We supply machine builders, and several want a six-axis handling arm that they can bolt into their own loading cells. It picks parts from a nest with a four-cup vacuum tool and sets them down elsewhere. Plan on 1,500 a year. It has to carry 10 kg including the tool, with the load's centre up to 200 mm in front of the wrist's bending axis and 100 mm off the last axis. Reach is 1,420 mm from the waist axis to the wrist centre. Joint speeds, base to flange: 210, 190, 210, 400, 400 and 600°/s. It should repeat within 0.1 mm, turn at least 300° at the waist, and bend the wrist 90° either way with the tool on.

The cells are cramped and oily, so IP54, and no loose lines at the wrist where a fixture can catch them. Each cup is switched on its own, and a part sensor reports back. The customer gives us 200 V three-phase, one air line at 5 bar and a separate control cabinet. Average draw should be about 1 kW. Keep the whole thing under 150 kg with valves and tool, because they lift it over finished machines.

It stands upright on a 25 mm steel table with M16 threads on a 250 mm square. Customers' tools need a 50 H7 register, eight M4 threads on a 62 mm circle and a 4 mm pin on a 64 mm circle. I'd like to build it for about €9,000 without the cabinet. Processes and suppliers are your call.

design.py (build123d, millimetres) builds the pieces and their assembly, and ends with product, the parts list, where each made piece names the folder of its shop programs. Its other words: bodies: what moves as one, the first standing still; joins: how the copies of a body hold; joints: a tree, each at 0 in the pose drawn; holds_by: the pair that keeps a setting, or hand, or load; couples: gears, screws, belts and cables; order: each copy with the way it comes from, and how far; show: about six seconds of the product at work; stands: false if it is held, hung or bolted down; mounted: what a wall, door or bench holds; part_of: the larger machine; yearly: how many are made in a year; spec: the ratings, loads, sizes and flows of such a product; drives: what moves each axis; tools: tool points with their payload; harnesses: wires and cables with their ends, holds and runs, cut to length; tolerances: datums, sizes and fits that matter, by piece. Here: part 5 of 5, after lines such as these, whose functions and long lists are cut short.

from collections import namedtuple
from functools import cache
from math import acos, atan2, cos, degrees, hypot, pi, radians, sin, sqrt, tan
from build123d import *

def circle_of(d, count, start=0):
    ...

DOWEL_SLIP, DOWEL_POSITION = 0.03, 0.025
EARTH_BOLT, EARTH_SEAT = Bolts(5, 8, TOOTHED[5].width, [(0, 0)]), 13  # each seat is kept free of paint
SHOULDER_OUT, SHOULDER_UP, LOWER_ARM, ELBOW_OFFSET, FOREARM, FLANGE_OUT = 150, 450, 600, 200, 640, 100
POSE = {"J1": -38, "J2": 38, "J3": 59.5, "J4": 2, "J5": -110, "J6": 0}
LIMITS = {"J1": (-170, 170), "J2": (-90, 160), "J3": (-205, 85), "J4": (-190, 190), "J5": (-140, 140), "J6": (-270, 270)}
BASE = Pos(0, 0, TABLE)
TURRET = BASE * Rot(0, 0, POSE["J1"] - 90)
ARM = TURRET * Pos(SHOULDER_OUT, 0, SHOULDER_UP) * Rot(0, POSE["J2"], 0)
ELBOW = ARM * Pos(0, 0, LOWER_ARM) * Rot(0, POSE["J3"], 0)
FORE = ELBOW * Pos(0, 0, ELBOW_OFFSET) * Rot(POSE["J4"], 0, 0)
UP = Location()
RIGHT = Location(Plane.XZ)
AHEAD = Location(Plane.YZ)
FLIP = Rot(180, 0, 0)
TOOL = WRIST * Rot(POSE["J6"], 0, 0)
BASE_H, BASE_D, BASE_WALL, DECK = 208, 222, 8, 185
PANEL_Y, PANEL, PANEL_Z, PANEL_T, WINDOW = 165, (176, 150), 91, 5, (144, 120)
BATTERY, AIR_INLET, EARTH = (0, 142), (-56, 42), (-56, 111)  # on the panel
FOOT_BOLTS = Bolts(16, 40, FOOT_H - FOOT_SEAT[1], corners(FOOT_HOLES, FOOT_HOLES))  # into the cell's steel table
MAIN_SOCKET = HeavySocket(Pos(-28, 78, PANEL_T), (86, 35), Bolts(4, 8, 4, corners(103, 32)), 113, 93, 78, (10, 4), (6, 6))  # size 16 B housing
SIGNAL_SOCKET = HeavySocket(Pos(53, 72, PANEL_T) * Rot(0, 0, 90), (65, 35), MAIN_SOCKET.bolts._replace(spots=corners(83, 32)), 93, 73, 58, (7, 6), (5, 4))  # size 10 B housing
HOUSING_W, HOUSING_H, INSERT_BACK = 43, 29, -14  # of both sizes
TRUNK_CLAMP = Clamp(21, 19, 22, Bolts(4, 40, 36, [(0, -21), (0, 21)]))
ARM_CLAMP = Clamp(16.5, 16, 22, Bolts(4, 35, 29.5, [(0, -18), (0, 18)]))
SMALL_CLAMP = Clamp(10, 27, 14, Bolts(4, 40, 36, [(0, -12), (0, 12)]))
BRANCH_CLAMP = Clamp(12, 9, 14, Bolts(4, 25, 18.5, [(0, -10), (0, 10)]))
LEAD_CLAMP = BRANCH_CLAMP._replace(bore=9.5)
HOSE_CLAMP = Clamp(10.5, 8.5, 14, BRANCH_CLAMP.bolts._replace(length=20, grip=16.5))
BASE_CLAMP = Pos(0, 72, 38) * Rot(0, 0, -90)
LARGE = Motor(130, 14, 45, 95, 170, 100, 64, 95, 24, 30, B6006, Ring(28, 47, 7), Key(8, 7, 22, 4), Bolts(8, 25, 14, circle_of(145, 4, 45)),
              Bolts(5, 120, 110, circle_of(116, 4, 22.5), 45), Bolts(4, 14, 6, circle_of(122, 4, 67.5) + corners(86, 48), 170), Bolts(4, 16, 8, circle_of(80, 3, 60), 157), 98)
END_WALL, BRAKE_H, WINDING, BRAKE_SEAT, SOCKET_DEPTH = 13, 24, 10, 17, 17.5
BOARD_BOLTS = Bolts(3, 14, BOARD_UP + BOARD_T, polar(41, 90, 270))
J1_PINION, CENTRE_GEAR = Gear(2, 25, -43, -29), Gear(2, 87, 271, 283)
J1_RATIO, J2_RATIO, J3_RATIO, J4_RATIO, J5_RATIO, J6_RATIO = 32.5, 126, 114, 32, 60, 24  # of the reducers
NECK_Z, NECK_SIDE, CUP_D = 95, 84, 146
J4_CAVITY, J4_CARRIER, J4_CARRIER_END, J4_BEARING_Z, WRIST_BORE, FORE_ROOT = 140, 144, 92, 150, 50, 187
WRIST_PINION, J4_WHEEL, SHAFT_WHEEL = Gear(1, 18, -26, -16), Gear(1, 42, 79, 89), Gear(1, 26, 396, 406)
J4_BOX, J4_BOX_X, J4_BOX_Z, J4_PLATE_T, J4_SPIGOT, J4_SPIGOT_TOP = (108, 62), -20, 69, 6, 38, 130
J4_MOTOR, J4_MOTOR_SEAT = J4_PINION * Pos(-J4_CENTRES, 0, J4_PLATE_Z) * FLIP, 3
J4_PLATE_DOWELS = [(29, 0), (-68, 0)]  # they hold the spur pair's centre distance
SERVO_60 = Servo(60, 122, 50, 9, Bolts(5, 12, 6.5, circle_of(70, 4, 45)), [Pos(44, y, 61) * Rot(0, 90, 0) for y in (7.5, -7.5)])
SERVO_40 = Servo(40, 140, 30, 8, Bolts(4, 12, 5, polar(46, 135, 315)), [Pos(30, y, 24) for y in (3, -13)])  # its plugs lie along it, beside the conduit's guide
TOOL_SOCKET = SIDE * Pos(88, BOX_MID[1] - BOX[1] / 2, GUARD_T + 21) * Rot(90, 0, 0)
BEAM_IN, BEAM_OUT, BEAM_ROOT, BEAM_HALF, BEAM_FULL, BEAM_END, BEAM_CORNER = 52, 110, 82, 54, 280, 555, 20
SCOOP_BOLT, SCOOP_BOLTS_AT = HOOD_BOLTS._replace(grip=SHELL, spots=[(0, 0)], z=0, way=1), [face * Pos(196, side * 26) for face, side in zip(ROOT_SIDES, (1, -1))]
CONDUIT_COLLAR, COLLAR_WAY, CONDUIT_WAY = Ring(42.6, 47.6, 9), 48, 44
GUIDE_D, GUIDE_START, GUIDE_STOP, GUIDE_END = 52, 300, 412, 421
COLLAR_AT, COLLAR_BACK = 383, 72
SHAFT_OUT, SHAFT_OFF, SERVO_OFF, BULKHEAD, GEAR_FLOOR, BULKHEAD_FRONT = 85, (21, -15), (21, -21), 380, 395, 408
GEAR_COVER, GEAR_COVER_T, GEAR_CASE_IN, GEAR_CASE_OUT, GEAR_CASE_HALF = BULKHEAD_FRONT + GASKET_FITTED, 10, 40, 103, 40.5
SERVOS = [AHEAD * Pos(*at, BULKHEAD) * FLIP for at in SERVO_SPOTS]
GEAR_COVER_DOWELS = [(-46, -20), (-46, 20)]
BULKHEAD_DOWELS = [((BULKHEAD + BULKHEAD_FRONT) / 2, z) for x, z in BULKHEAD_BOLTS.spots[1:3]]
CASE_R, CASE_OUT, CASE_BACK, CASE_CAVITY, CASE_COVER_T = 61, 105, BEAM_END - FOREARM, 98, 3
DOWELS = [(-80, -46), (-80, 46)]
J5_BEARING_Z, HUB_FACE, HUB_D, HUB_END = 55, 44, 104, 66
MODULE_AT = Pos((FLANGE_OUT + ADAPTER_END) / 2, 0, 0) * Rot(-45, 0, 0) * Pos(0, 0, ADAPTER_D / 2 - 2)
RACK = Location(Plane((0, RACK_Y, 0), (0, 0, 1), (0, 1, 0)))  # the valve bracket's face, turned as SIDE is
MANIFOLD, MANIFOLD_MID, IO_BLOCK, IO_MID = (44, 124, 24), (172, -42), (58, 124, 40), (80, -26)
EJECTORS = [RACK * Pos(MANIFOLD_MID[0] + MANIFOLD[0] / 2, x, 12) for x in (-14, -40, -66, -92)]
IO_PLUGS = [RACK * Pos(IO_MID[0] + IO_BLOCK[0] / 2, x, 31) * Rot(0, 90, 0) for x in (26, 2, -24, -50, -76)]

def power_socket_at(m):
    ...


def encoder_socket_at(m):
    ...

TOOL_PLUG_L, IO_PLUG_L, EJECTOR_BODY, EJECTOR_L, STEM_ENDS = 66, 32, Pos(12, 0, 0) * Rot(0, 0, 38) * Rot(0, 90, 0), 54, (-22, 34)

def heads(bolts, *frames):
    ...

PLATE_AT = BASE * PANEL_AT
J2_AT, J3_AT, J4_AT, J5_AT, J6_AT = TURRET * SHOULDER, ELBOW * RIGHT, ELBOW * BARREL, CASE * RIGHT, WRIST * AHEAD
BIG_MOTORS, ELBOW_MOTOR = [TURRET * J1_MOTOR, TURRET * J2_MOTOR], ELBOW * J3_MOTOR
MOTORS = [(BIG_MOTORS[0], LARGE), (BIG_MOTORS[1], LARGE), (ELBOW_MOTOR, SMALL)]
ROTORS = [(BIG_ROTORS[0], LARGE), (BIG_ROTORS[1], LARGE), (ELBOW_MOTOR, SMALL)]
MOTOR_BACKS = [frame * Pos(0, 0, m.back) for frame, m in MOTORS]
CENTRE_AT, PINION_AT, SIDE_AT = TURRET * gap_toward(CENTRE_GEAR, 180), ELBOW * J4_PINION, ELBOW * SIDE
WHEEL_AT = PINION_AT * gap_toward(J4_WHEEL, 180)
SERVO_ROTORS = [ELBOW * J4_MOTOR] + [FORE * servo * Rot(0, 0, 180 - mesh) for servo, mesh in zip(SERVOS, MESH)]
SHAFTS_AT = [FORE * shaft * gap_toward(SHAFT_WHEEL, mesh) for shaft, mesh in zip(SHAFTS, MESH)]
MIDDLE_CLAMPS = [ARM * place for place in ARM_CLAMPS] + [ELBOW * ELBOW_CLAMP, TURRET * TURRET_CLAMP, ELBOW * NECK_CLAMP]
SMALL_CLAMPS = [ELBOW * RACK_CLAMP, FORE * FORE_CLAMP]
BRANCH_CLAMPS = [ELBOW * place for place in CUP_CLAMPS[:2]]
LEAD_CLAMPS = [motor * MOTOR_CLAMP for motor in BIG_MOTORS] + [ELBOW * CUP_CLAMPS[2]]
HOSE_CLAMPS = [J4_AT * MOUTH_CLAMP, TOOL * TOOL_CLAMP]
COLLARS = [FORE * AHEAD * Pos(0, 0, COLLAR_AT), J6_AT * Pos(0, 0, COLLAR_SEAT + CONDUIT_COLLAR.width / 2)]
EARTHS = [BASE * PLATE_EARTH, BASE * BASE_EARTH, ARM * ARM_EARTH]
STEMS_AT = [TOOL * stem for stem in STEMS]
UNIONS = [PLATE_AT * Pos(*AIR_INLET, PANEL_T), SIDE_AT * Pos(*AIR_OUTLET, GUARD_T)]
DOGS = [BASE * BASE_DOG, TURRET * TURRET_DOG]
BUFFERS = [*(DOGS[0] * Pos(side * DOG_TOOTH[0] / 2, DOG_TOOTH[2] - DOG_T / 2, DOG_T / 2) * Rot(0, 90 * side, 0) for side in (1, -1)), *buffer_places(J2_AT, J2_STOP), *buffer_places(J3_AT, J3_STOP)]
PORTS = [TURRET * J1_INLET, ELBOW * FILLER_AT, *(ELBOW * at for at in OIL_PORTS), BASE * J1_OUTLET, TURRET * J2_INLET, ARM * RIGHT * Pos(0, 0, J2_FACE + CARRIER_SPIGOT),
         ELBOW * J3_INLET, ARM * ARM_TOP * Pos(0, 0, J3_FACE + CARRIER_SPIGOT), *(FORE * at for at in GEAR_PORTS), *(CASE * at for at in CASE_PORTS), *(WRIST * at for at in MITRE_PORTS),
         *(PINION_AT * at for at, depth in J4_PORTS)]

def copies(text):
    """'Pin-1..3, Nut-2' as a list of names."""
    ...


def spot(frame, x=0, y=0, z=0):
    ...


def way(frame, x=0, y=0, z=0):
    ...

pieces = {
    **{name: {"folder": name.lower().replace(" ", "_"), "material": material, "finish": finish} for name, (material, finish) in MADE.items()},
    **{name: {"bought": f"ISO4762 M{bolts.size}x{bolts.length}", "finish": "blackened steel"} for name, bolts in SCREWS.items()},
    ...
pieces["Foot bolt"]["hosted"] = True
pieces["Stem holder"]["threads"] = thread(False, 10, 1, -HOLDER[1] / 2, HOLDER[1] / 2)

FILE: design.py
bodies = {name: copies(text) for name, text in {
    "base": "Base-1",
    "turret": "Turret-1, J1 reducer case-1, J1 O-ring-1, J1 case screw-1..8, Slim bearing outer-1, J1 seal-1, Lubricant plug-1, Riser bracket-1, Bracket screw-1..2, Stop block-1, "
              "Stop screw-1..2, J2 reducer case-1, J2 O-ring-1, J2 case screw-1..12, Arm clamp-4, Arm clamp screw-7..8, Lead clamp-1..2, Lead clamp screw-1..4, Large motor screw-1..8, "
              "J1 dog-2, Dog screw-3..4, Buffer-3..4, Lubricant plug-6",
    "lower arm": "Lower arm-1, J2 reducer carrier-1, J2 output screw-1..8, J3 reducer carrier-1, J3 output screw-1..8, Cable cover-1, Cable cover screw-1..4, Arm clamp-1..2, Arm clamp screw-1..4, "
                 "Lubricant plug-7, Lubricant plug-9, Earth screw-3, Toothed washer-7, Cover toothed washer-1..4",
    "elbow": "Elbow housing-1, J3 reducer case-1, J3 O-ring-1, J3 case screw-1..12, Small motor screw-1..4, J4 bearing outer-1, J4 retainer-1, J4 retainer screw-1..8, J4 seal-1, "
             "Bearing carrier-1, Slim bearing outer-2, J4 rear seal-1, Rear plate-1, Rear plate screw-1..7, Carrier O-ring-1, Pinion O-ring-1, J4 pinion seal-1, "
             "Valve bracket top screw-1, Valve bracket spacer-1..2, Sight glass-1, Lubricant plug-2..4, Pinion housing-1, Pinion housing screw-1..4, "
             "J4 pinion bearing outer-1..2, Motor plate-1, Motor plate screw-1..4, J4 motor-1, J4 motor screw-1..4, Guard-1, Guard screw-1..2, Blanking cap-1, Air outlet-1, Union nut-2, "
             "Connector box-1, Box screw-1..2, Tool socket-1, Tool socket nut-1, Tool plug-1, Elbow bracket-1, Bracket screw-3..4, Valve bracket-1, Valve bracket screw-1..2, "
             "Valve manifold-1, Manifold screw-1..2, IO block-1, IO block screw-1..2, Ejector-1..4, IO plug-1..5, Arm clamp-3, Arm clamp screw-5..6, Small clamp-1, Small clamp screw-1..2, "
             "J3 stop block-1, Stop screw-3..4, Buffer-5..6, Lubricant plug-8, Small dowel-1..2, Box gasket-1, Grommet-1, Motor gasket-1, J4 motor O-ring-1, Lubricant plug-16..17, "
             "Arm clamp-5, Arm clamp screw-9..10, Branch clamp-1..2, Branch clamp screw-1..4, Lead clamp-3, Lead clamp screw-5..6, Hose clamp-1, Hose clamp screw-1..2",
    "forearm": "Forearm-1, Forearm screw-1..8, J4 spindle-1, J4 bearing inner-1, Slim bearing inner-2, J4 ring gear-1, J4 gear screw-1..8, Forearm cover-1, Forearm cover screw-1..4, "
               "J4 ring shim-1, Motor bracket-1, Motor bracket screw-1..4, Wrist motor-1..2, Wrist motor O-ring-1..2, Wrist motor screw-1..4, Shaft bearing outer-1..4, Gear gasket-1, Gear cover-1, Conduit guide-1, "
               "Gear cover screw-1..4, Wheel seal-1..2, Small dowel-3..6, Lubricant plug-10..13, Clamp bridge-1, Bridge spacer-1..2, Bridge screw-1..2, Small clamp-2, "
               "Small clamp screw-3..4, Wrist case-1, Wrist case screw-1..2, Wrist ear screw-1..2, Wrist dowel-1..2, Wrist gasket-1, Wrist cover-1, Wrist cover screw-1..8, "
               "Wrist pinion bearing outer-1..4, Wrist pinion seal-1..2, Bearing spacer-1..2, Bearing keeper-1, Keeper screw-1..3, J5 bearing outer-1, J5 retainer-1, J5 retainer screw-1..8, J5 seal-1",
    "wrist": "Wrist housing-1, J5 hub-1, Hub screw-1..6, J5 bearing inner-1, J5 ring gear-1, J5 gear screw-1..16, Mitre bearing outer-1..2, Conduit holder-1, Conduit collar-2, Conduit holder screw-1..2, "
             "J6 rear seal-1, J6 bearing outer-1, Flange housing-1, Flange housing screw-1..6, J6 seal-1, J5 ring shim-1, Nose O-ring-1, Lubricant plug-14..15, Conduit cradle-1, Cradle screw-1..2",
    "flange": "Tool flange-1, Flange O-ring-1, J6 bearing inner-1, Mitre ring-1, Mitre ring shim-1, Mitre screw-1..4, Tool adapter-1, Tool dowel-1, Adapter screw-1..8, Tool plate-1, Tool plate screw-1..2, Stem holder-1..5, "
              "Stem holder screw-1..10, Suction stem-1..4, Suction cup-1..4, Part sensor-1, Stem nut-1..5, Signal module-1, Contact block-1, Module screw-1..2, Hose clamp-2, Tool clamp screw-1..2",
    "J1 centre gear": "Centre gear-1, Centre gear screw-1..6, J1 reducer input-1, Slim bearing inner-1",
    "J1 rotor": "J1 pinion-1", "J2 rotor": "J2 reducer input-1", "J3 rotor": "J3 reducer input-1",
    "J4 pinion": "J4 hypoid pinion-1, J4 wheel-1, Key-4, Pinion nut-3, J4 pinion spacer-1, J4 pinion bearing inner-1..2, Pinion shim-1",
    "J4 rotor": "J4 motor rotor-1, J4 motor pinion-1, Set screw-1",
    "J5 shaft": "Drive shaft-1, J5 hypoid pinion-1, Cross pin-1, Shaft wheel-1, Shaft bearing inner-1, Shaft bearing inner-3, Wrist pinion bearing inner-1..2, Pinion shim-2, Preload spacer-1, Pinion nut-1",
    "J5 rotor": "Wrist motor rotor-1, Wrist pinion-1, Set screw-2",
    "J6 cross shaft": "Mitre shaft-1, J6 ring gear-1, Pinion nut-4, Mitre spacer-1, Mitre bearing inner-1..2, Mitre shim-1..2",
    "J6 shaft": "Drive shaft-2, J6 hypoid pinion-1, Cross pin-2, Shaft wheel-2, Shaft bearing inner-2, Shaft bearing inner-4, Wrist pinion bearing inner-3..4, Pinion shim-3, Preload spacer-2, Pinion nut-2",
    "J6 rotor": "Wrist motor rotor-2, Wrist pinion-2, Set screw-3",
    "conduit end": "Conduit collar-1",
}.items()}


def pressed(into, text):
    return [[name, into, "press"] for name in copies(text)]


joins = [
    *pressed("Turret-1", "Slim bearing outer-1, J1 seal-1"), *pressed("J1 reducer input-1", "Slim bearing inner-1"),
    *pressed("Elbow housing-1", "J4 seal-1, Sight glass-1"), *pressed("Bearing carrier-1", "Slim bearing outer-2, J4 rear seal-1"), *pressed("J4 spindle-1", "Slim bearing inner-2"),
    *pressed("Pinion housing-1", "J4 pinion bearing outer-1..2, J4 pinion seal-1"), *pressed("J4 hypoid pinion-1", "J4 pinion bearing inner-1..2"),
    *pressed("Valve manifold-1", "Ejector-1..4"),  # held by the collets of push-in ports
    *[[pinion, rotor, "glue"] for pinion, rotor in zip(copies("J4 motor pinion-1, Wrist pinion-1..2"), copies("J4 motor rotor-1, Wrist motor rotor-1..2"))],  # retaining compound
    ["J5 hub-1", "Wrist housing-1", "glue"],  # anaerobic flange sealant keeps the grease in, and the screws carry the load
    ["Conduit guide-1", "Gear cover-1", "glue"],  # retaining compound; its shoulder takes the conduit's pull
    ["Blanking cap-1", "Guard-1", "snap"], *pressed("Guard-1", "Grommet-1"), *pressed("Cable tube-1", "Cable boot-1"),
    *pressed("Motor bracket-1", "Shaft bearing outer-1..2, Small dowel-3..4"), *pressed("Gear cover-1", "Shaft bearing outer-3..4, Wheel seal-1..2"),
    *pressed("Pinion housing-1", "Small dowel-1..2"), *pressed("Forearm-1", "Small dowel-5..6"),
    *[[f"Buffer-{2 * k + j}", on, "glue"] for k, on in enumerate(("J1 dog-1", "Stop block-1", "J3 stop block-1")) for j in (1, 2)],
    *pressed("Drive shaft-1", "Cross pin-1"), *pressed("Drive shaft-2", "Cross pin-2"),
    *pressed("J5 hypoid pinion-1", "Wrist pinion bearing inner-1..2"), *pressed("J6 hypoid pinion-1", "Wrist pinion bearing inner-3..4"),
    *pressed("Wrist case-1", "Wrist dowel-1..2, J5 seal-1, Wrist pinion seal-1..2"), *pressed("J5 hub-1", "Mitre bearing outer-1..2"), *pressed("Mitre shaft-1", "Mitre bearing inner-1..2"),
    *pressed("Wrist housing-1", "J6 rear seal-1"), *pressed("Flange housing-1", "J6 seal-1"), *pressed("Tool flange-1", "Tool dowel-1"),
    *[[f"Suction cup-{k}", f"Suction stem-{k}", "press"] for k in range(1, 5)],
]


def put(frame, sign, *texts, travel=150):
    """One step for each text, all from the same end of the frame's z."""
    return [{"put": copies(text), "from": way(frame, z=sign), "travel": travel} for text in texts]


def group(name, first, *steps):
    return [{"group": name, "steps": [{"put": copies(first)}, *sum(steps, [])]}]


def bearing(name, k=1):
    return f"{name} outer-{k}, {name} inner-{k}"


def plugged(*numbers):
    return [step for k in numbers for step in put(PORTS[k - 1], 1, f"Lubricant plug-{k}", travel=20)]


def buffered(name, first, *numbers):
    return group(name, first, *(put(BUFFERS[k - 1], 1, f"Buffer-{k}", travel=20) for k in numbers))


def motor_steps(n, size, k, gear):
    """Builds motor n, the k-th of its size, and enters its parts in bodies and joins."""
    (frame, m), rotor = MOTORS[n - 1], ROTORS[n - 1][0]
    bracket, stator, housing, cap, shaft, core, brake, disc, seal, key, washer = (f"{size} {name}-{k}" for name in (
        "front bracket", "stator", "rear housing", "encoder cap", "motor shaft", "rotor", "brake", "brake disc", "motor seal", "shaft key", "end washer"))
    before, gasket, holder = len(LARGE.cap.spots) * (n - 1), f"{size} cap gasket-{k}", f"Magnet holder-{n}"
    ties, brake_screws, cap_screws = f"{size} tie screw-{4 * k - 3}..{4 * k}", f"Brake screw-{3 * n - 2}..{3 * n}", f"Cap screw-{before + 1}..{before + len(m.cap.spots)}"
    spacers, board_screws = (f"Board {name}-{2 * n - 1}..{2 * n}" for name in ("spacer", "screw"))
    bodies["turret" if m is LARGE else "elbow"] += copies(f"{bracket}, {stator}, {housing}, {cap}, {brake}, {seal}, {ties}, {brake_screws}, {cap_screws}, {spacers}, {board_screws}, "
                                                          f"{size} front bearing outer-{k}, Rear bearing outer-{n}, Bearing spring-{n}, {size} motor O-ring-{k}, "
                                                          f"{gasket}, Encoder board-{n}, Power socket-{n}, Encoder socket-{n}, Encoder socket nut-{n}")
    bodies[f"J{n} rotor"] += copies(f"{shaft}, {core}, {disc}, {key}, {washer}, {size} front bearing inner-{k}, Rear bearing inner-{n}, Key-{n}, Shaft end screw-{n}, {holder}, Encoder magnet-{n}")
    joins.extend([*pressed(bracket, f"{size} front bearing outer-{k}, {seal}"), *pressed(shaft, f"{size} front bearing inner-{k}, Rear bearing inner-{n}"),
                  [core, shaft, "glue"], [disc, shaft, "glue"], [holder, shaft, "glue"], [f"Encoder magnet-{n}", holder, "glue"]])
    return [
        *group(f"J{n} rotor", shaft, put(frame, 1, core, holder, f"Encoder magnet-{n}"), put(rotor * AHEAD, 1, f"Key-{n}"), put(frame, -1, bearing(f"{size} front bearing", k))),
        *group(f"J{n} brake end", housing, put(frame, -1, f"Bearing spring-{n}", bearing("Rear bearing", n), f"{brake}, {disc}"), put(frame, 1, brake_screws), put(frame * AHEAD, 1, f"Power socket-{n}")),
        *group(f"J{n} cap", cap, put(frame * AHEAD, 1, f"Encoder socket-{n}"), [{"put": [f"Encoder socket nut-{n}"], "path": [[-24 * v for v in way(frame, x=1)], [-60 * v for v in way(frame, z=1)]]}]),
        *group(f"J{n} motor", bracket, put(frame, 1, f"@J{n} rotor", stator, f"@J{n} brake end", ties, gasket, spacers, f"Encoder board-{n}", board_screws, f"@J{n} cap", cap_screws),
               put(frame, -1, seal, f"{size} motor O-ring-{k}"), put(rotor * AHEAD, 1, key), put(frame, -1, gear, washer, f"Shaft end screw-{n}")),
    ]


BRANCH_HOLDS = [(name, k, frame) for name, frames in (("Branch clamp", BRANCH_CLAMPS), ("Lead clamp", LEAD_CLAMPS)) for k, frame in enumerate(frames, 1)]
order = [
    *motor_steps(1, "Large", 1, "J1 pinion-1"), *motor_steps(2, "Large", 2, "J2 reducer input-1"), *motor_steps(3, "Small", 1, "J3 reducer input-1"),
    *group("J1 reducer", "J1 reducer case-1, J1 reducer carrier-1, J1 reducer input-1", put(UP, 1, "J1 O-ring-1", "Centre gear-1", "Centre gear screw-1..6", bearing("Slim bearing"))),
    *buffered("base dog", "J1 dog-1", 1, 2), *buffered("J2 stop", "Stop block-1", 3, 4), *buffered("J3 stop", "J3 stop block-1", 5, 6),
    *group("turret", "Turret-1", plugged(1, 6), put(UP, -1, "J1 seal-1", "@J1 reducer", "J1 case screw-1..8"), put(UP, 1, "@J1 motor", "Large motor screw-1..4", travel=300),
           put(J2_AT, 1, "J2 O-ring-1", "J2 reducer case-1, J2 reducer carrier-1", "J2 case screw-1..12", "@J2 stop", "Stop screw-1..2", "Riser bracket-1", "Bracket screw-1..2", "J1 dog-2", "Dog screw-3..4"),
           plugged(7), put(J2_AT, -1, "@J2 motor", "Large motor screw-5..8", travel=250)),
    *group("J4 pinion unit", "Pinion housing-1", put(PINION_AT, 1, "J4 pinion seal-1", bearing("J4 pinion bearing", 2), "Pinion shim-1", "J4 hypoid pinion-1"), put(PINION_AT, -1, "J4 pinion spacer-1", bearing("J4 pinion bearing")),
           [{"put": ["Key-4"], "path": [[6 * v for v in way(WHEEL_AT, x=1)], [-60 * v for v in way(WHEEL_AT, z=1)]]}], put(PINION_AT, -1, "J4 wheel-1", "Pinion nut-3", "Small dowel-1..2"), plugged(16, 17)),
    *group("J4 motor", "J4 motor-1, J4 motor rotor-1", put(PINION_AT, 1, "J4 motor pinion-1"), put(SERVO_ROTORS[0] * AHEAD, 1, "Set screw-1"), put(PINION_AT, 1, "J4 motor O-ring-1", "Motor plate-1"),
           put(PINION_AT, -1, "J4 motor screw-1..4")),
    *group("J4 carrier", "Bearing carrier-1", put(J4_AT, 1, bearing("Slim bearing", 2)), put(J4_AT, -1, "J4 rear seal-1", "Carrier O-ring-1")),
    *group("elbow", "Elbow housing-1", put(J4_AT, -1, bearing("J4 bearing"), "J4 retainer-1", "J4 retainer screw-1..8", travel=260), put(J4_AT, 1, "J4 spindle-1", "J4 seal-1"),
           put(J4_AT, -1, "J4 ring shim-1", "J4 ring gear-1", "J4 gear screw-1..8", "@J4 carrier", "Rear plate-1", "Rear plate screw-1..7", travel=260),
           put(PINION_AT, -1, "Pinion O-ring-1", "@J4 pinion unit", "Pinion housing screw-1..4", "Motor gasket-1", "@J4 motor", "Motor plate screw-1..4", travel=260), put(PINION_AT, 1, "Lubricant plug-2"),
           put(J3_AT, 1, "J3 O-ring-1", "J3 reducer case-1, J3 reducer carrier-1", "J3 case screw-1..12", "Elbow bracket-1", "Bracket screw-3..4", "@J3 stop", "Stop screw-3..4"), plugged(8, 9),
           put(J3_AT, -1, "@J3 motor", "Small motor screw-1..4", "Sight glass-1, Lubricant plug-3..4", travel=220)),
    *[step for k in (1, 2) for step in group(f"J{k + 4} motor", f"Wrist motor-{k}, Wrist motor rotor-{k}", put(J4_AT, 1, f"Wrist pinion-{k}"), put(SERVO_ROTORS[k] * AHEAD, 1, f"Set screw-{k + 1}"))],
    *group("gear cover", "Gear cover-1", put(J4_AT, -1, bearing("Shaft bearing", 3), bearing("Shaft bearing", 4), "Conduit guide-1")),
    *group("wrist motors", "Motor bracket-1", put(J4_AT, 1, bearing("Shaft bearing"), bearing("Shaft bearing", 2), "Small dowel-3..4"),
           put(J4_AT, -1, "Wrist motor O-ring-1..2", "@J5 motor", "Wrist motor screw-1..2", "@J6 motor", "Wrist motor screw-3..4"),
           put(J4_AT, 1, "Shaft wheel-1..2", "Gear gasket-1", "@gear cover", "Gear cover screw-1..4", "Wheel seal-1..2"), plugged(10, 11)),
    *[step for k in (1, 2) for step in group(f"J{k + 4} pinion", f"J{k + 4} hypoid pinion-1", put(
        J4_AT, -1, f"Pinion shim-{k + 1}", bearing("Wrist pinion bearing", 2 * k - 1), f"Preload spacer-{k}", f"Bearing spacer-{k}", bearing("Wrist pinion bearing", 2 * k), f"Pinion nut-{k}"))],
    *group("flange", "Tool flange-1", put(J6_AT, -1, bearing("J6 bearing"), "Flange O-ring-1", "Mitre ring shim-1", "Mitre ring-1"), put(J6_AT, 1, "Mitre screw-1..4", "Tool dowel-1")),
    *group("J5 hub", "J5 hub-1", put(J5_AT, -1, bearing("Mitre bearing"), "Mitre shim-1", "Mitre shaft-1"), put(J5_AT, 1, "Mitre spacer-1", bearing("Mitre bearing", 2))),
    *group("wrist head", "Wrist housing-1", plugged(14, 15), put(J6_AT, 1, "J6 rear seal-1"), put(J5_AT, 1, "@J5 hub", "Hub screw-1..6"),
           put(J6_AT, 1, "@flange", "Nose O-ring-1", "Flange housing-1", "Flange housing screw-1..6", "J6 seal-1")),
    *group("conduit holder", "Conduit holder-1", put(J6_AT, 1, "Conduit collar-2"), put(J5_AT, -1, "Conduit cradle-1", "Cradle screw-1..2")),
    *group("wrist", "Wrist case-1", put(J5_AT, 1, bearing("J5 bearing"), "J5 retainer-1", "J5 retainer screw-1..8"), put(J5_AT, -1, "J5 seal-1", "@wrist head"),
           put(J5_AT, 1, "J5 ring shim-1", "J5 ring gear-1", "J5 gear screw-1..16", "Mitre shim-2", "J6 ring gear-1", "Pinion nut-4"),
           put(J4_AT, -1, "Wrist pinion seal-1..2", "@J5 pinion", "@J6 pinion", "Bearing keeper-1", "Keeper screw-1..3", "Wrist dowel-1..2", "Drive shaft-1..2"),
           put(SHAFTS_AT[0] * AHEAD, 1, "Cross pin-1"), put(SHAFTS_AT[1] * AHEAD, 1, "Cross pin-2"), put(J5_AT, 1, "Wrist gasket-1", "Wrist cover-1", "Wrist cover screw-1..8"), plugged(12, 13)),
    *group("connector plate", "Connector plate-1", put(PLATE_AT, 1, "Main socket-1", "Socket screw-1..4", "Signal socket-1", "Socket screw-5..8", "Air inlet-1"),
           put(PLATE_AT, -1, "Panel gasket-1", "Union nut-1", "Toothed washer-5", "Earth screw-1", "Base bracket-1"),
           put(PLATE_AT, 1, "Base bracket screw-1..2", "Battery gasket-1", "Battery pack-1", "Battery case-1", "Socket screw-9..10"), put(UP, 1, "Trunk clamp-1", "Trunk clamp screw-1..2")),
    *group("guard", "Guard-1", put(SIDE_AT, 1, "Air outlet-1", "Blanking cap-1", "Grommet-1"), put(SIDE_AT, -1, "Union nut-2")),
    *group("connector box", "Connector box-1", put(ELBOW * TOOL_SOCKET, 1, "Tool socket-1"),
           [{"put": ["Tool socket nut-1"], "path": [[20 * v for v in way(ELBOW, x=1)], [-60 * v for v in way(ELBOW, y=1)]]}]),
    *group("valve pack", "Valve bracket-1", put(SIDE_AT, 1, "Valve manifold-1", "Manifold screw-1..2"), put(ELBOW, 1, "Ejector-1..4"), put(SIDE_AT, 1, "IO block-1", "IO block screw-1..2"),
           put(SIDE_AT, -1, "Small clamp-1")),
    *[step for k, stem in enumerate(STEMS_AT, 1) for step in group(f"stem {k}", f"Stem holder-{k}", put(stem, 1, *((f"Suction stem-{k}", f"Suction cup-{k}") if k < 5 else ("Part sensor-1",))),
                                                                   put(stem, -1, f"Stem nut-{k}"))],
    *group("tool", "Tool plate-1", put(TOOL * RIGHT, -1, *(f"@stem {k}" for k in range(1, 6)), "Hose clamp-2"), put(TOOL * RIGHT, 1, "Stem holder screw-1..10")),
    {"put": ["Base-1"]}, *plugged(5), *put(DOGS[0], 1, "@base dog", "Dog screw-1..2"),
    *put(PLATE_AT, 1, "Toothed washer-6", "Earth screw-2"), *put(UP, 1, "Terminal washer-1", "Terminal toothed washer-1", "Earth terminal screw-1"),
    *put(UP, 1, "Deck O-ring-1, Tube O-ring-1", "Cable tube-1", "Cable tube screw-1..4", "@turret"), *put(UP, -1, "J1 output screw-1..9", travel=260),
    *[{"put": [f"Foot bolt-{k}"], "path": [[0, 0, 60], [x, y, 0]]} for k, (x, y) in enumerate(FOOT_BOLTS.spots, 1)],
    {"put": ["Cable boot-1"], "path": [[0, 0, 14], [14 * v for v in way(TURRET, y=1)], [0, 0, 240]]},
    *put(J2_AT, 1, "Lower arm-1", "J2 output screw-1..8", "Toothed washer-7", "Earth screw-3"), *put(J3_AT, -1, "@elbow"), *put(J3_AT, 1, "J3 output screw-1..8"),
    *put(J4_AT, 1, "Forearm-1", "Forearm screw-1..8"),
    *put(J5_AT, -1, "Small dowel-5..6", "@wrist motors", "Motor bracket screw-1..4", "Bridge spacer-1..2", "Clamp bridge-1", "Bridge screw-1..2", "Small clamp-2"),
    *put(J4_AT, 1, "@wrist", "Wrist case screw-1..2, Wrist ear screw-1..2", travel=180),
    *put(J3_AT, 1, "Arm clamp-1..2, Arm clamp-4"), *put(MIDDLE_CLAMPS[2], 1, "Arm clamp-3, Arm clamp-5", travel=45), *put(J4_AT, -1, "Hose clamp-1"),
    *[step for name, k, frame in BRANCH_HOLDS for step in put(frame, 1, f"{name}-{k}", travel=25)],
    *put(J4_AT, -1, "Valve bracket spacer-1..2", "@valve pack", "Valve bracket screw-1..2, Valve bracket top screw-1"), {"put": copies("IO plug-1..5"), "path": [[8 * v for v in way(ELBOW, z=1)], [60 * v for v in way(ELBOW, y=1)]]},
    *put(SIDE_AT, 1, "@guard", "Guard screw-1..2"),
    # The arm's harness is drawn in through the open base, one plug after the other, and laid in the split clamps; then the plate and the clamps are closed.
    *put(PLATE_AT, 1, "@connector plate", "Toothed washer-1..4", "Panel screw-1..4"), *put(J3_AT, 1, "Arm clamp screw-1..4, Arm clamp screw-7..8"), *put(MIDDLE_CLAMPS[2], 1, "Arm clamp screw-5..6, Arm clamp screw-9..10", travel=45),
    *[step for name, k, frame in BRANCH_HOLDS for step in put(frame, 1, f"{name} screw-{2 * k - 1}..{2 * k}", travel=30)],
    *put(SIDE_AT, -1, "Small clamp screw-1..2", travel=60), *put(J5_AT, -1, "Small clamp screw-3..4"),
    *put(SIDE_AT, 1, "Box gasket-1", "@connector box", "Box screw-1..2"), *put(J4_AT, -1, "Tool plug-1"),
    # The conduit is pushed through guide and holder, and a collar is clipped on behind each.
    {"put": ["Conduit collar-1"], "path": [[(GUIDE_START - COLLAR_AT - CONDUIT_COLLAR.width) * v for v in way(FORE, x=1)], [120 * v for v in way(FORE, y=1)]]},
    *put(J6_AT, -1, "@conduit holder", "Conduit holder screw-1..2"),
    *put(J6_AT, 1, "Tool adapter-1", "Adapter screw-1..8", "@tool", "Tool plate screw-1..2"), *put(TOOL * MODULE_AT, 1, "Signal module-1, Contact block-1", "Module screw-1..2"),
    *put(J4_AT, -1, "Hose clamp screw-1..2"), *put(HOSE_CLAMPS[1], 1, "Tool clamp screw-1..2"),
    *put(J3_AT, 1, "Cable cover-1", "Cover toothed washer-1..4", "Cable cover screw-1..4"), *put(J5_AT, -1, "Forearm cover-1", "Forearm cover screw-1..2"),
    *[step for k, place in enumerate(SCOOP_BOLTS_AT, 3) for step in put(FORE * place, 1, f"Forearm cover screw-{k}", travel=30)],
]


# ======== Wiring
# The controller's cabinet is left out. At the main socket it supplies:
#   six servo amplifiers, 200 V three-phase: J1 and J2 7.7 A (23 peak), J3 3.5 A (10), J4 2.8 A (8), J5 and J6 2.1 A (6.3), each on its own four wires;
#   24 V, 4 A from the brake contactor, a pair to each brake; the stop button drops it together with the amplifiers' supply;
#   protective earth, to both sockets' housings, to connector plate, base and lower arm by a ring each, and to turret, elbow and forearm through their motors' frames.
# At the signal socket, which carries nothing over 24 V, it supplies:
#   5 V, 1 A and an RS-485 input for each encoder, on a screened cable each, whose third pair brings the 6 V battery at the base to the turn counter;
#     each screen has a contact of its own here and ends on its motor's frame; all 0 V cores run inside their screens to one star point behind the socket;
#     the screens open only after the signals have left the motor wires, and the thin cores are folded double in their crimp contacts;
#   24 V, 1 A, four valve outputs and one sensor input, to the tool socket; from there the IO block feeds valves and part sensor.
# Air enters at the base, leaves at the elbow, and passes four valves and ejectors to the suction cups.
MOTOR_WIRES = {1: ("1.5 mm2", 7.7, 0.75), 2: ("1.5 mm2", 7.7, 0.75), 3: ("AWG20", 3.5, 0.5), 4: ("AWG20", 2.8, 0.3), 5: ("AWG22", 2.1, 0.3), 6: ("AWG22", 2.1, 0.3)}  # size, amps, brake amps
PHASES, BRAKE = {"U": "red", "V": "white", "W": "black", "PE": "green-yellow"}, {"BRAKE+": "brown", "BRAKE-": "blue"}
ENCODER = [("+5V", "red"), ("GND", "black"), ("A", "green"), ("B", "yellow"), ("VBAT", "orange"), ("GND", "grey"), ("SCREEN", "white")]  # three twisted pairs, and the sleeved drain wire
TOOL_LINES = {"24V": "brown", "0V": "blue", "PART": "black", "VALVE1": "white", "VALVE2": "grey", "VALVE3": "pink", "VALVE4": "violet"}


def end(on, by, frame, z=0, sign=1, **more):
    return {"on": on, "by": by, "at": spot(frame, z=z), "out": way(frame, z=sign), "row": way(frame, y=1), **more}


def crimped(on, socket, amps):
    """The back of a heavy-duty insert: its numbered contacts, and the leading earth contact at one end."""
    back, (columns, rows), (along, across) = PLATE_AT * socket.place * Pos(0, 0, INSERT_BACK), socket.grid, socket.pitch
    pins = {str(k + 1): spot(back, along * (k // rows - (columns - 1) / 2), across * (k % rows - (rows - 1) / 2)) for k in range(columns * rows)}
    return end(on, "lead", back, sign=-1, amps=amps, pins={**pins, "PE": spot(back, socket.insert / 2 - 5)})


def clamped(by, frame, clamp, **more):
    return {"by": by, "at": spot(frame, z=clamp.rise), "along": way(frame, x=1), **more}


def led(frame, *points):
    return [spot(frame, *point) for point in points]


def sleeved(*via, cover="grey sleeve"):
    return {"via": list(via), "cover": cover}


def hose(d, start, finish):
    return {"kind": {4: "white PU hose 4x2.5", 6: "black PU hose 6x4", 8: "yellow PU hose 8x5"}[d], "d": d, "from": start, "to": finish}


def single(name, start, length, points, finish, cable, **laid):
    return {"name": name, "ends": {"a": start, "b": finish}, "runs": [{"via": ["a", length, *points, "b"], **laid}], "cables": [{**cable, "from": "a", "to": "b"}]}

def arm_harness():
    wires = [["VBAT", "battery.1", "splice.1", "AWG26 red", 0.01], ["GND", "battery.2", "return.1", "AWG26 black", 0.01], ["GND", "signal.32", "return.1", "AWG20 black", 0.6],
             *(["PE", start, "bond.1", "1.5 mm2 green-yellow flex"] for start in ("main.PE", "signal.PE", "plate earth.1", "base earth.1", "arm earth.1"))]
    cables = []
    for n, (size, amps, brake_amps) in MOTOR_WIRES.items():
        contacts = (f"signal.{4 * (n - 1) + pin}" for pin in range(1, 5))
        for pin, (net, colour) in enumerate({**PHASES, **BRAKE}.items(), 1):
            gauge, load = (size, amps * (net != "PE")) if net in PHASES else ("AWG22", brake_amps)
            wires.append([net if net == "PE" else f"J{n} {net}", f"main.{6 * (n - 1) + pin}", f"power{n}.{pin}", f"{gauge} {colour} flex", load])
        cores = [[net, str(10 * n + pin), str(pin), colour, 0.1] for pin, (net, colour) in enumerate(ENCODER, 1)]
        cables.append({"kind": "3x2x0.08 screened robot cable", "d": 3.5, "from": "strip", "to": f"encoder{n}", "cores": cores})
        wires += [[net, f"strip.{pin}", {"GND": "return.1", "VBAT": "splice.1"}.get(net) or next(contacts), f"0.08 mm2 {colour}", load] for net, pin, _, colour, load in cores]
    wires += [[net, f"signal.{24 + pin}", f"tool.{pin}", f"AWG24 {colour} flex", 0.3] for pin, (net, colour) in enumerate(TOOL_LINES.items(), 1)]
    j4 = ELBOW * J4_MOTOR
    ends = {
        "main": crimped("Main socket-1", MAIN_SOCKET, 16), "signal": crimped("Signal socket-1", SIGNAL_SOCKET, 10),
        "battery": end("Battery pack-1", "JST PH 2", PLATE_AT * Pos(*BATTERY), PANEL_T, -1),
        **{name: {"by": by, "at": spot(BASE, *at), "along": along} for name, by, at, along in (
            ("splice", "splice", (-6, 124, 136), [-0.4, -1, -0.4]), ("return", "splice", (-28, 108, 108), [-0.3, 0, -1]), ("bond", "splice", (14, 110, 112), [0, 0.5, 1]), ("strip", "strip", (-36, 135, 68), [1, -0.6, -0.3]))},
        **{name: {"on": f"Earth screw-{k}", "by": "ring M5", "at": spot(frame, z=EARTH_BOLT.grip), "out": out, "row": way(frame, z=1)}
           for k, (name, frame, out) in enumerate(zip(("plate earth", "base earth", "arm earth"), EARTHS, (way(BASE, -2, 0, 1), way(BASE, 1, 0, -1), way(ARM, z=-1))), 1)},
        "air in": end("Air inlet-1", "fitting", UNIONS[0], -16, -1),
        "air out": end("Air outlet-1", "fitting", UNIONS[1], -16, -1),
        "tool": end("Tool socket-1", "solder", ELBOW * TOOL_SOCKET, -9, -1, pitch=2),
    }
    for n, ((frame, m), exit_) in enumerate(zip(MOTORS, (way(TURRET, y=-1), way(TURRET, x=-1), way(ELBOW, z=-1))), 1):
        ends[f"power{n}"] = end(f"Power socket-{n}", "M17 6", frame * power_socket_at(m), 16, exit=exit_, row=way(frame, z=1), keyed="by its lead's length")
        ends[f"encoder{n}"] = end(f"Encoder socket-{n}", "M12 8", frame * encoder_socket_at(m), 14, exit=exit_, row=way(frame, z=1), keyed="by its lead's length")
    for n, on, frame, servo in ((4, "J4 motor-1", j4, SERVO_60), *((k + 4, f"Wrist motor-{k}", FORE * SERVOS[k - 1], SERVO_40) for k in (1, 2))):
        for name, by, mouth in zip(("power", "encoder"), ("M12 power 6", "M8 8"), servo.sockets):
            ends[f"{name}{n}"] = end(on, by, frame * mouth, keyed="coding key", **({"exit": way(ELBOW, z=1)} if n == 4 else {}))
    return {
        "name": "Arm", "after": "Guard screw-1", "ends": ends, "wires": wires, "cables": [*cables, hose(6, "air in", "air out")],
        "holds": {
            "fork": {"at": spot(BASE * BASE_CLAMP, -22, 0, TRUNK_CLAMP.rise), "along": [0, -1, 0]},  # here the trunk parts into power, signals and earth
            "base": clamped("Trunk clamp-1", BASE * BASE_CLAMP, TRUNK_CLAMP), "riser": {"at": spot(TURRET, 0, -45, 468), "along": way(TURRET, y=-1)},
            **{name: clamped(f"{piece}-{k}", frames[k - 1], clamp, after=f"{piece} screw-{2 * k}") for piece, clamp, frames, names in (
                ("Arm clamp", ARM_CLAMP, MIDDLE_CLAMPS, ("arm low", "arm high", "elbow", "turret", "neck")), ("Small clamp", SMALL_CLAMP, SMALL_CLAMPS, ("rack", "forearm")),
                ("Branch clamp", BRANCH_CLAMP, BRANCH_CLAMPS, ("cup front", "cup")), ("Lead clamp", LEAD_CLAMP, LEAD_CLAMPS, ("waist", "shoulder", "cup rear"))) for k, name in enumerate(names, 1)},
        },
        "runs": [
            ["main", 78, "fork", 22, "base"], ["signal", 30, "strip", 58, "fork"], ["battery", 55, "splice", 45, "return", 55, "strip"],
            ["fork", 70, "bond", 75, *led(BASE, (16, 148, 128)), "plate earth"], ["bond", 105, *led(BASE, (-15, 140, 112)), "base earth"], ["arm low", 110, "arm earth"], ["air in", 145, *led(BASE, (50, 122, 46), (20, 102, 55)), "base"],
            # Through J1 and J4 the wires lie loose and greased in their sleeve, so that each twists on its own.
            sleeved("base", 500, *led(BASE, (0, 18, 75), (0, 0, 130), (0, 0, 200), (0, 0, 300), (0, 0, 400)), *led(TURRET, (0, -12, 453)), "riser", 78, "turret"),
            sleeved("riser", 145, *led(TURRET, (-20, -72, 460), (-60, -76, 436)), "waist", cover="sleeve"),
            sleeved("waist", 165, *led(TURRET, (-180, -74, 432), (-226, -50, 433)), "power1", cover="sleeve"),
            sleeved("waist", 180, *led(TURRET, (-165, -74, 442), (-208, -55, 495)), "encoder1", cover="sleeve"),
            sleeved("riser", 225, *led(TURRET, (8, 0, 478), (28, 62, 500), (66, 110, 492)), "shoulder", cover="sleeve"),
            sleeved("shoulder", 160, *led(TURRET, (80, 120, 385), (105, 121, 338)), "power2", cover="sleeve"),
            sleeved("shoulder", 175, *led(TURRET, (78, 135, 395), (100, 186, 352)), "encoder2", cover="sleeve"),
            sleeved("turret", 605, *led(TURRET, (18, -122, 340), (99, -196, 327), (185, -196, 378), (205, -196, 452)), *led(ARM, (0, -190, 150)), "arm low", 148, "arm high", 445,
                    *led(ARM, (-10, -195, 480), (0, -205, 570)), *led(ELBOW, (40, -215, 45), (130, -200, 78)), "elbow", 108, "neck"),
            sleeved("neck", 130, *led(ELBOW, (162, 10, 82)), "power4", cover="sleeve"), sleeved("neck", 145, *led(ELBOW, (155, 20, 80)), "encoder4", cover="sleeve"),
            sleeved("neck", 210, *led(ELBOW, (176, 20, 82), (170, 72, 78), (156, 94, 78), (134, 110, 84)), "tool", cover="sleeve"),
            ["neck", 195, *led(ELBOW, (160, 0, 50), (152, 10, -5), (135, 35, -20), (118, 54, -16)), "air out"],
            sleeved("neck", 175, *led(ELBOW, (156, -4, 55), (125, -12, 15)), "cup front", 140, *led(ELBOW, (24, -17, -89)), "cup"),
            sleeved("cup", 130, *led(ELBOW, (-72, 10, -70)), "power3", cover="sleeve"), sleeved("cup", 200, *led(ELBOW, (-75, 30, -70), (-75, 95, -70)), "encoder3", cover="sleeve"),
            sleeved("cup", 140, *led(ELBOW, (-89, -17, -24)), "cup rear", 140, *led(ELBOW, (-42, 2, 105)), "rack", 354, *led(ELBOW, (-18, 14, 205), (25, 10, 211), (74, 4, 204)), *led(FORE, (200, -6, 0)), "forearm"),
            *[["forearm", length, name] for name, length in (("power5", 55), ("power6", 55), ("encoder5", 75), ("encoder6", 66))],
        ],
    }


def motor_harnesses(n, size, k):
    """Inside a motor: windings and brake to the power socket, the board to the encoder socket."""
    (frame, m), (gauge, amps, brake_amps) = MOTORS[n - 1], MOTOR_WIRES[n]
    coil, middle = (m.rotor + m.cavity) / 4, power_socket_at(m).position.Z
    left, right = frame * Rot(0, 0, 70), frame * Rot(0, 0, -70)
    return [{
        "name": f"J{n} motor leads", "after": f"{size} stator-{k}",
        "ends": {"stator": end(f"{size} stator-{k}", "lead", left * Pos(coil, 0), m.stack + WINDING, pitch=2.4),
                 "brake": end(f"{size} brake-{k}", "lead", right * Pos(coil, 0), m.back - END_WALL - BRAKE_H, -1, pitch=2),
                 "socket": end(f"Power socket-{n}", "solder", frame * power_socket_at(m), -SOCKET_DEPTH, -1,
                               pins={str(pin): spot(frame * power_socket_at(m), *at, -SOCKET_DEPTH) for pin, at in enumerate(circle_of(7, 6), 1)})},
        "runs": [[name, m.cavity * 2 // 3 + slack, *led(frame * Rot(0, 0, angle), (coil - 4, 0, middle)), "socket"] for name, angle, slack in (("stator", 35, 22), ("brake", -35, 32))],
        "wires": [[net if net == "PE" else f"J{n} {net}", f"stator.{pin}", f"socket.{pin}", f"{gauge} {colour} PTFE", amps * (net != "PE")] for pin, (net, colour) in enumerate(PHASES.items(), 1)]
        + [[f"J{n} {net}", f"brake.{pin}", f"socket.{pin + 4}", f"AWG24 {colour} PTFE", brake_amps] for pin, (net, colour) in enumerate(BRAKE.items(), 1)],
    }, {
        "name": f"J{n} encoder leads", "after": f"Board screw-{2 * n}",
        "ends": {"board": {"board": f"Encoder board-{n}", "ref": "J1"}, "socket": end(f"Encoder socket-{n}", "lead", frame * encoder_socket_at(m), -7, -1, pitch=1.5),
                 "frame": {"on": f"Board screw-{2 * n}", "by": "ring M3", "at": spot(heads(BOARD_BOLTS, MOTOR_BACKS[n - 1])[1]), "out": way(frame, 2, 1, 1.5), "row": way(frame, z=1)}},
        "runs": [["board", m.dome - 5, *led(MOTOR_BACKS[n - 1], (-10, 8, 25), (4, 18, 25), (20, 6, 20)), "socket"], ["frame", m.dome - 2, *led(MOTOR_BACKS[n - 1], (10, -12, 24), (-2, -10, 26), (4, -2, 20)), "socket"]],
        "wires": [[net, "frame.1" if net == "SCREEN" else f"board.{pin}", f"socket.{pin}", f"AWG28 {colour}", 0.1] for pin, (net, colour) in enumerate(ENCODER, 1)],
    }]


def tool_harness():
    return {
        "name": "Tool lines", "after": "Module screw-1",
        "ends": {
            **{f"ejector{k}": end(f"Ejector-{k}", "fitting", ELBOW * place * EJECTOR_BODY, EJECTOR_L) for k, place in enumerate(EJECTORS, 1)},
            **{f"cup{k}": end(f"Suction stem-{k}", "fitting", stem, STEM_ENDS[0], -1) for k, stem in enumerate(STEMS_AT[:4], 1)},
            "block": end("IO block-1", "M12 4", ELBOW * IO_PLUGS[0], IO_PLUG_L, drawn="IO plug-1"), "sensor": end("Part sensor-1", "lead", STEMS_AT[4], -14, -1),
            "module": end("Signal module-1", "screw", TOOL * MODULE_AT * Pos(0, 15, 10) * Rot(-90, 0, 0)),
        },
        "holds": {
            "mouth": clamped("Hose clamp-1", HOSE_CLAMPS[0], HOSE_CLAMP, after="Hose clamp screw-2"), "tool": clamped("Hose clamp-2", HOSE_CLAMPS[1], HOSE_CLAMP, after="Tool clamp screw-2"),
            # The collars hold the conduit alone; the lines lie loose in it from clamp to clamp
            **{name: {"by": f"Conduit collar-{k}", "at": spot(frame), "along": way(frame, z=1)} for k, (name, frame) in enumerate(zip(("guide", "holder"), COLLARS), 1)},
        },
        "runs": [
            *[[f"ejector{k}", 90 + 18 * k, *led(ELBOW, (68 - 22 * k, 48, 282), (66 - 6 * k, 14, 286)), "mouth"] for k in range(1, 5)],
            ["block", 215, *led(ELBOW, (36, 78, 200), (50, 60, 275), (58, 14, 296)), "mouth"], ["mouth", 405, *led(ELBOW, (80, 0, 212)), *led(FORE, (190, 4, -6), (255, 22, 18), (320, 4, 0)), "guide"],
            sleeved("guide", 349, *led(FORE, (480, 0, -22), (560, 0, -48), (625, 0, -42)), "holder", cover="conduit 32"), ["holder", 125, "tool"],
            *[["tool", 140, *led(TOOL, (185, 22, 0), (175, 48, 0)), *led(stem, (0, 18, -46)), name] for name, stem in zip(("cup1", "cup2", "cup3", "cup4", "sensor"), STEMS_AT)],
            ["tool", 165, *led(TOOL, (182, 25, 0), (160, 66, 0), (120, 70, 5)), "module"],
        ],
        "cables": [*(hose(4, f"ejector{k}", f"cup{k}") for k in range(1, 5)), *({"kind": "3x0.14 robot sensor cable", "d": 3, "from": name, "to": "module", "amps": 0.1} for name in ("block", "sensor"))],
    }


harnesses = [
    arm_harness(), tool_harness(), *motor_harnesses(1, "Large", 1), *motor_harnesses(2, "Large", 2), *motor_harnesses(3, "Small", 1),
    single("Valve air", end("Air outlet-1", "fitting", UNIONS[1] * Pos(0, 0, 25) * RIGHT, 24), 450, led(ELBOW, (12, 144, -26), (-70, 140, -26), (-150, 100, 30), (-160, 60, 150)),
           end("Valve manifold-1", "fitting", ELBOW * RACK * Pos(*MANIFOLD_MID, 12) * RIGHT, MANIFOLD[1] / 2), hose(8, "a", "b")),
    single("Valve signals", end("Tool socket-1", "M23 12", ELBOW * TOOL_SOCKET, TOOL_PLUG_L, drawn="Tool plug-1"), 545,
           led(ELBOW, (-20, 125, 72), (-52, 142, 25), (-23, 146, -8), (15, 146, 18), (28, 142, 70), (7, 128, 120), (-37, 112, 140), (-100, 98, 145), (-152, 78, 108)),
           end("IO block-1", "lead", ELBOW * RACK * Pos(*IO_MID, 20) * RIGHT, IO_BLOCK[1] / 2), {"kind": "8x0.25 control cable", "d": 6, "amps": 0.3}, cover="white sleeve", dressed=True),
    *[single(f"Valve lead {k - 1}", end("IO block-1", "M12 4", ELBOW * IO_PLUGS[k - 1], IO_PLUG_L, drawn=f"IO plug-{k}"), 100, led(ELBOW, (x, 84, 162), (x - 5, 108, 172), (x - 15, 98, 188)),
             end("Valve manifold-1", "lead", ELBOW * RACK * Pos(188, x - 16), MANIFOLD[2]), {"kind": "3x0.25 valve cable", "d": 3.5, "amps": 0.1}, cover="yellow sleeve")
      for k, x in ((k, IO_PLUGS[k - 1].position.X) for k in range(2, 6))],
]


def hinge(name, on, moves, frame):
    travel = {"range": [end - POSE[name] for end in LIMITS[name]]} if name in LIMITS else {}
    return {"name": name, "type": "hinge", "on": on, "moves": moves, "at": spot(frame), "axis": way(frame, z=1), **travel}


def geared(follows, drive, ratio, follower, driver, unit=False):
    return {"follows": follows, "drive": drive, "ratio": ratio, "between": [follower, driver], **({"unit": True} if unit else {})}


def pinned(frame, spots, z):
    """A pair of dowel holes, reamed in one set-up."""
    return [{"at": spot(frame, x, y, z), "size": "H7", "position": DOWEL_POSITION} for x, y in spots]


tolerances = {name: {"general": "ISO 2768-mK", "features": features} for name, features in {
    "Pinion housing": pinned(UP, J4_PLATE_DOWELS, J4_BOX_Z + 3), "Motor plate": pinned(UP, J4_PLATE_DOWELS, J4_BOX_Z - 3),
    "Forearm": pinned(RIGHT, BULKHEAD_DOWELS, BEAM_IN + 3) + pinned(AHEAD, DOWELS, BEAM_END - 3),
    "Motor bracket": pinned(RIGHT, BULKHEAD_DOWELS, BEAM_IN - 3) + pinned(AHEAD, GEAR_COVER_DOWELS, BULKHEAD_FRONT - 3),
    "Gear cover": pinned(AHEAD, GEAR_COVER_DOWELS, GEAR_COVER + 3), "Wrist case": pinned(AHEAD, DOWELS, CASE_BACK + 3),
}.items()}

product = {
    "name": "Six-axis handling arm, 10 kg, 1420 mm",
    "yearly": 1500,
    "pieces": pieces,
    "bodies": bodies,
    "joins": joins,
    "joints": [
        hinge("J1", "base", "turret", BASE * Pos(0, 0, BASE_H + 24)), hinge("J2", "turret", "lower arm", J2_AT * FLIP), hinge("J3", "lower arm", "elbow", J3_AT * FLIP),
        hinge("J4", "elbow", "forearm", J4_AT * Pos(0, 0, J4_BEARING_Z)), hinge("J5", "forearm", "wrist", J5_AT * FLIP), hinge("J6", "wrist", "flange", J6_AT * Pos(0, 0, FLANGE_OUT)),
        *[hinge(name, on, name, frame) for name, on, frame in (
            ("J1 centre gear", "turret", BASE * Pos(0, 0, CENTRE_GEAR.z0)), ("J1 rotor", "turret", BIG_MOTORS[0]), ("J2 rotor", "turret", BIG_MOTORS[1]), ("J3 rotor", "elbow", ELBOW_MOTOR),
            ("J4 pinion", "elbow", PINION_AT * Pos(0, 0, NECK_Z)), ("J4 rotor", "elbow", SERVO_ROTORS[0] * FLIP),
            ("J5 shaft", "forearm", SHAFTS_AT[0] * Pos(0, 0, BEAM_END)), ("J5 rotor", "forearm", SERVO_ROTORS[1] * FLIP),
            ("J6 cross shaft", "wrist", J5_AT * Pos(0, 0, J5_BEARING_Z)), ("J6 shaft", "forearm", SHAFTS_AT[1] * Pos(0, 0, BEAM_END)), ("J6 rotor", "forearm", SERVO_ROTORS[2] * FLIP))],
        {"name": "conduit", "type": "slide", "on": "forearm", "moves": "conduit end", "at": spot(COLLARS[0]), "axis": way(FORE, x=1),
         "range": [-COLLAR_BACK, GUIDE_STOP - COLLAR_AT - CONDUIT_COLLAR.width / 2], "holds_by": "load"},  # the conduit moves it, as J5 bends
    ],
    "couples": [
        geared("J1 centre gear", "J1", -J1_RATIO, "J1 reducer input-1", "J1 reducer carrier-1", True),
        geared("J1 rotor", "J1 centre gear", -CENTRE_GEAR.teeth / J1_PINION.teeth, "J1 pinion-1", "Centre gear-1"),
        geared("J2 rotor", "J2", J2_RATIO, "J2 reducer input-1", "J2 reducer carrier-1", True),
        geared("J3 rotor", "J3", -J3_RATIO, "J3 reducer input-1", "J3 reducer carrier-1", True),
        geared("J4 pinion", "J4", J4_RATIO, "J4 hypoid pinion-1", "J4 ring gear-1", True),
        geared("J4 rotor", "J4 pinion", -J4_WHEEL.teeth / WRIST_PINION.teeth, "J4 motor pinion-1", "J4 wheel-1"),
        geared("J5 shaft", "J5", J5_RATIO, "J5 hypoid pinion-1", "J5 ring gear-1", True),
        geared("J5 rotor", "J5 shaft", -SHAFT_WHEEL.teeth / WRIST_PINION.teeth, "Wrist pinion-1", "Shaft wheel-1"),
        geared("J6 cross shaft", "J6", -1, "Mitre shaft-1", "Mitre ring-1", True),
        geared("J6 shaft", "J6 cross shaft", J6_RATIO, "J6 hypoid pinion-1", "J6 ring gear-1", True),  # it also turns with J5
        geared("J6 rotor", "J6 shaft", -SHAFT_WHEEL.teeth / WRIST_PINION.teeth, "Wrist pinion-2", "Shaft wheel-2"),
    ],
    "drives": [  # motor x ratio x an efficiency of 0.8 at most in the arm and 0.7 in the wrist
        {"joint": "J1", "by": ["Large stator-1", "Large rotor-1"], "rated": 490, "peak": 1200, "speed": 210, "brake": True},
        {"joint": "J2", "by": ["Large stator-2", "Large rotor-2"], "rated": 600, "peak": 1500, "speed": 190, "brake": True},
        {"joint": "J3", "by": ["Small stator-1", "Small rotor-1"], "rated": 245, "peak": 610, "speed": 210, "brake": True},
        {"joint": "J4", "by": ["J4 motor-1", "J4 motor rotor-1"], "rated": 41, "peak": 120, "speed": 400, "brake": True},
        {"joint": "J5", "by": ["Wrist motor-1", "Wrist motor rotor-1"], "rated": 34, "peak": 70, "speed": 400, "brake": True},  # it also bears what the mitres pass on from J6
        {"joint": "J6", "by": ["Wrist motor-2", "Wrist motor rotor-2"], "rated": 13, "peak": 27, "speed": 600, "brake": True, "with": "J5"},
    ],
    "tools": [{"on": "Tool flange-1", "at": spot(TOOL, FLANGE_OUT), "payload_kg": 10}],
    "harnesses": harnesses,
    "tolerances": tolerances,
    "order": order,
    "show": [
        {"move": {"J2": -18, "J3": 4, "J5": 14, "conduit": -13}, "seconds": 0.8},
        {"move": {"J1": 45, "J2": -40, "J3": -50, "J4": 0, "J5": 110, "J6": 90, "conduit": -COLLAR_BACK}, "seconds": 1.3},
        {"move": {"J1": 110, "J2": -8, "J3": -52, "J4": 0, "J5": 162, "J6": 180, "conduit": -49}, "seconds": 1.3},
        {"move": {"J1": 55, "J2": -35, "J3": -45, "J4": 90, "J5": 60, "J6": 0, "conduit": -50}, "seconds": 1.3},
        {"move": {"J1": 0, "J2": 0, "J3": 0, "J4": 0, "J5": 0, "J6": 0, "conduit": 0}, "seconds": 1.5},
    ],
    "stands": False,
    "mounted": ["Base-1"],
    "part_of": "robot cell with a steel table",
    "spec": {"grams": 133000, "volts": 200, "watts": 1000, "ip": 54, "flows": [{"of": "air", "bar": 5, "in": spot(UNIONS[0], z=12), "out": spot(UNIONS[1], 0, -20, 25), "bore": 4}],
             "mates": [["Base-1", "holes 250"], ["Tool flange-1", "PCD 62"]]},  # 130 kg, and 3 kg estimated for tool and valve pack
}
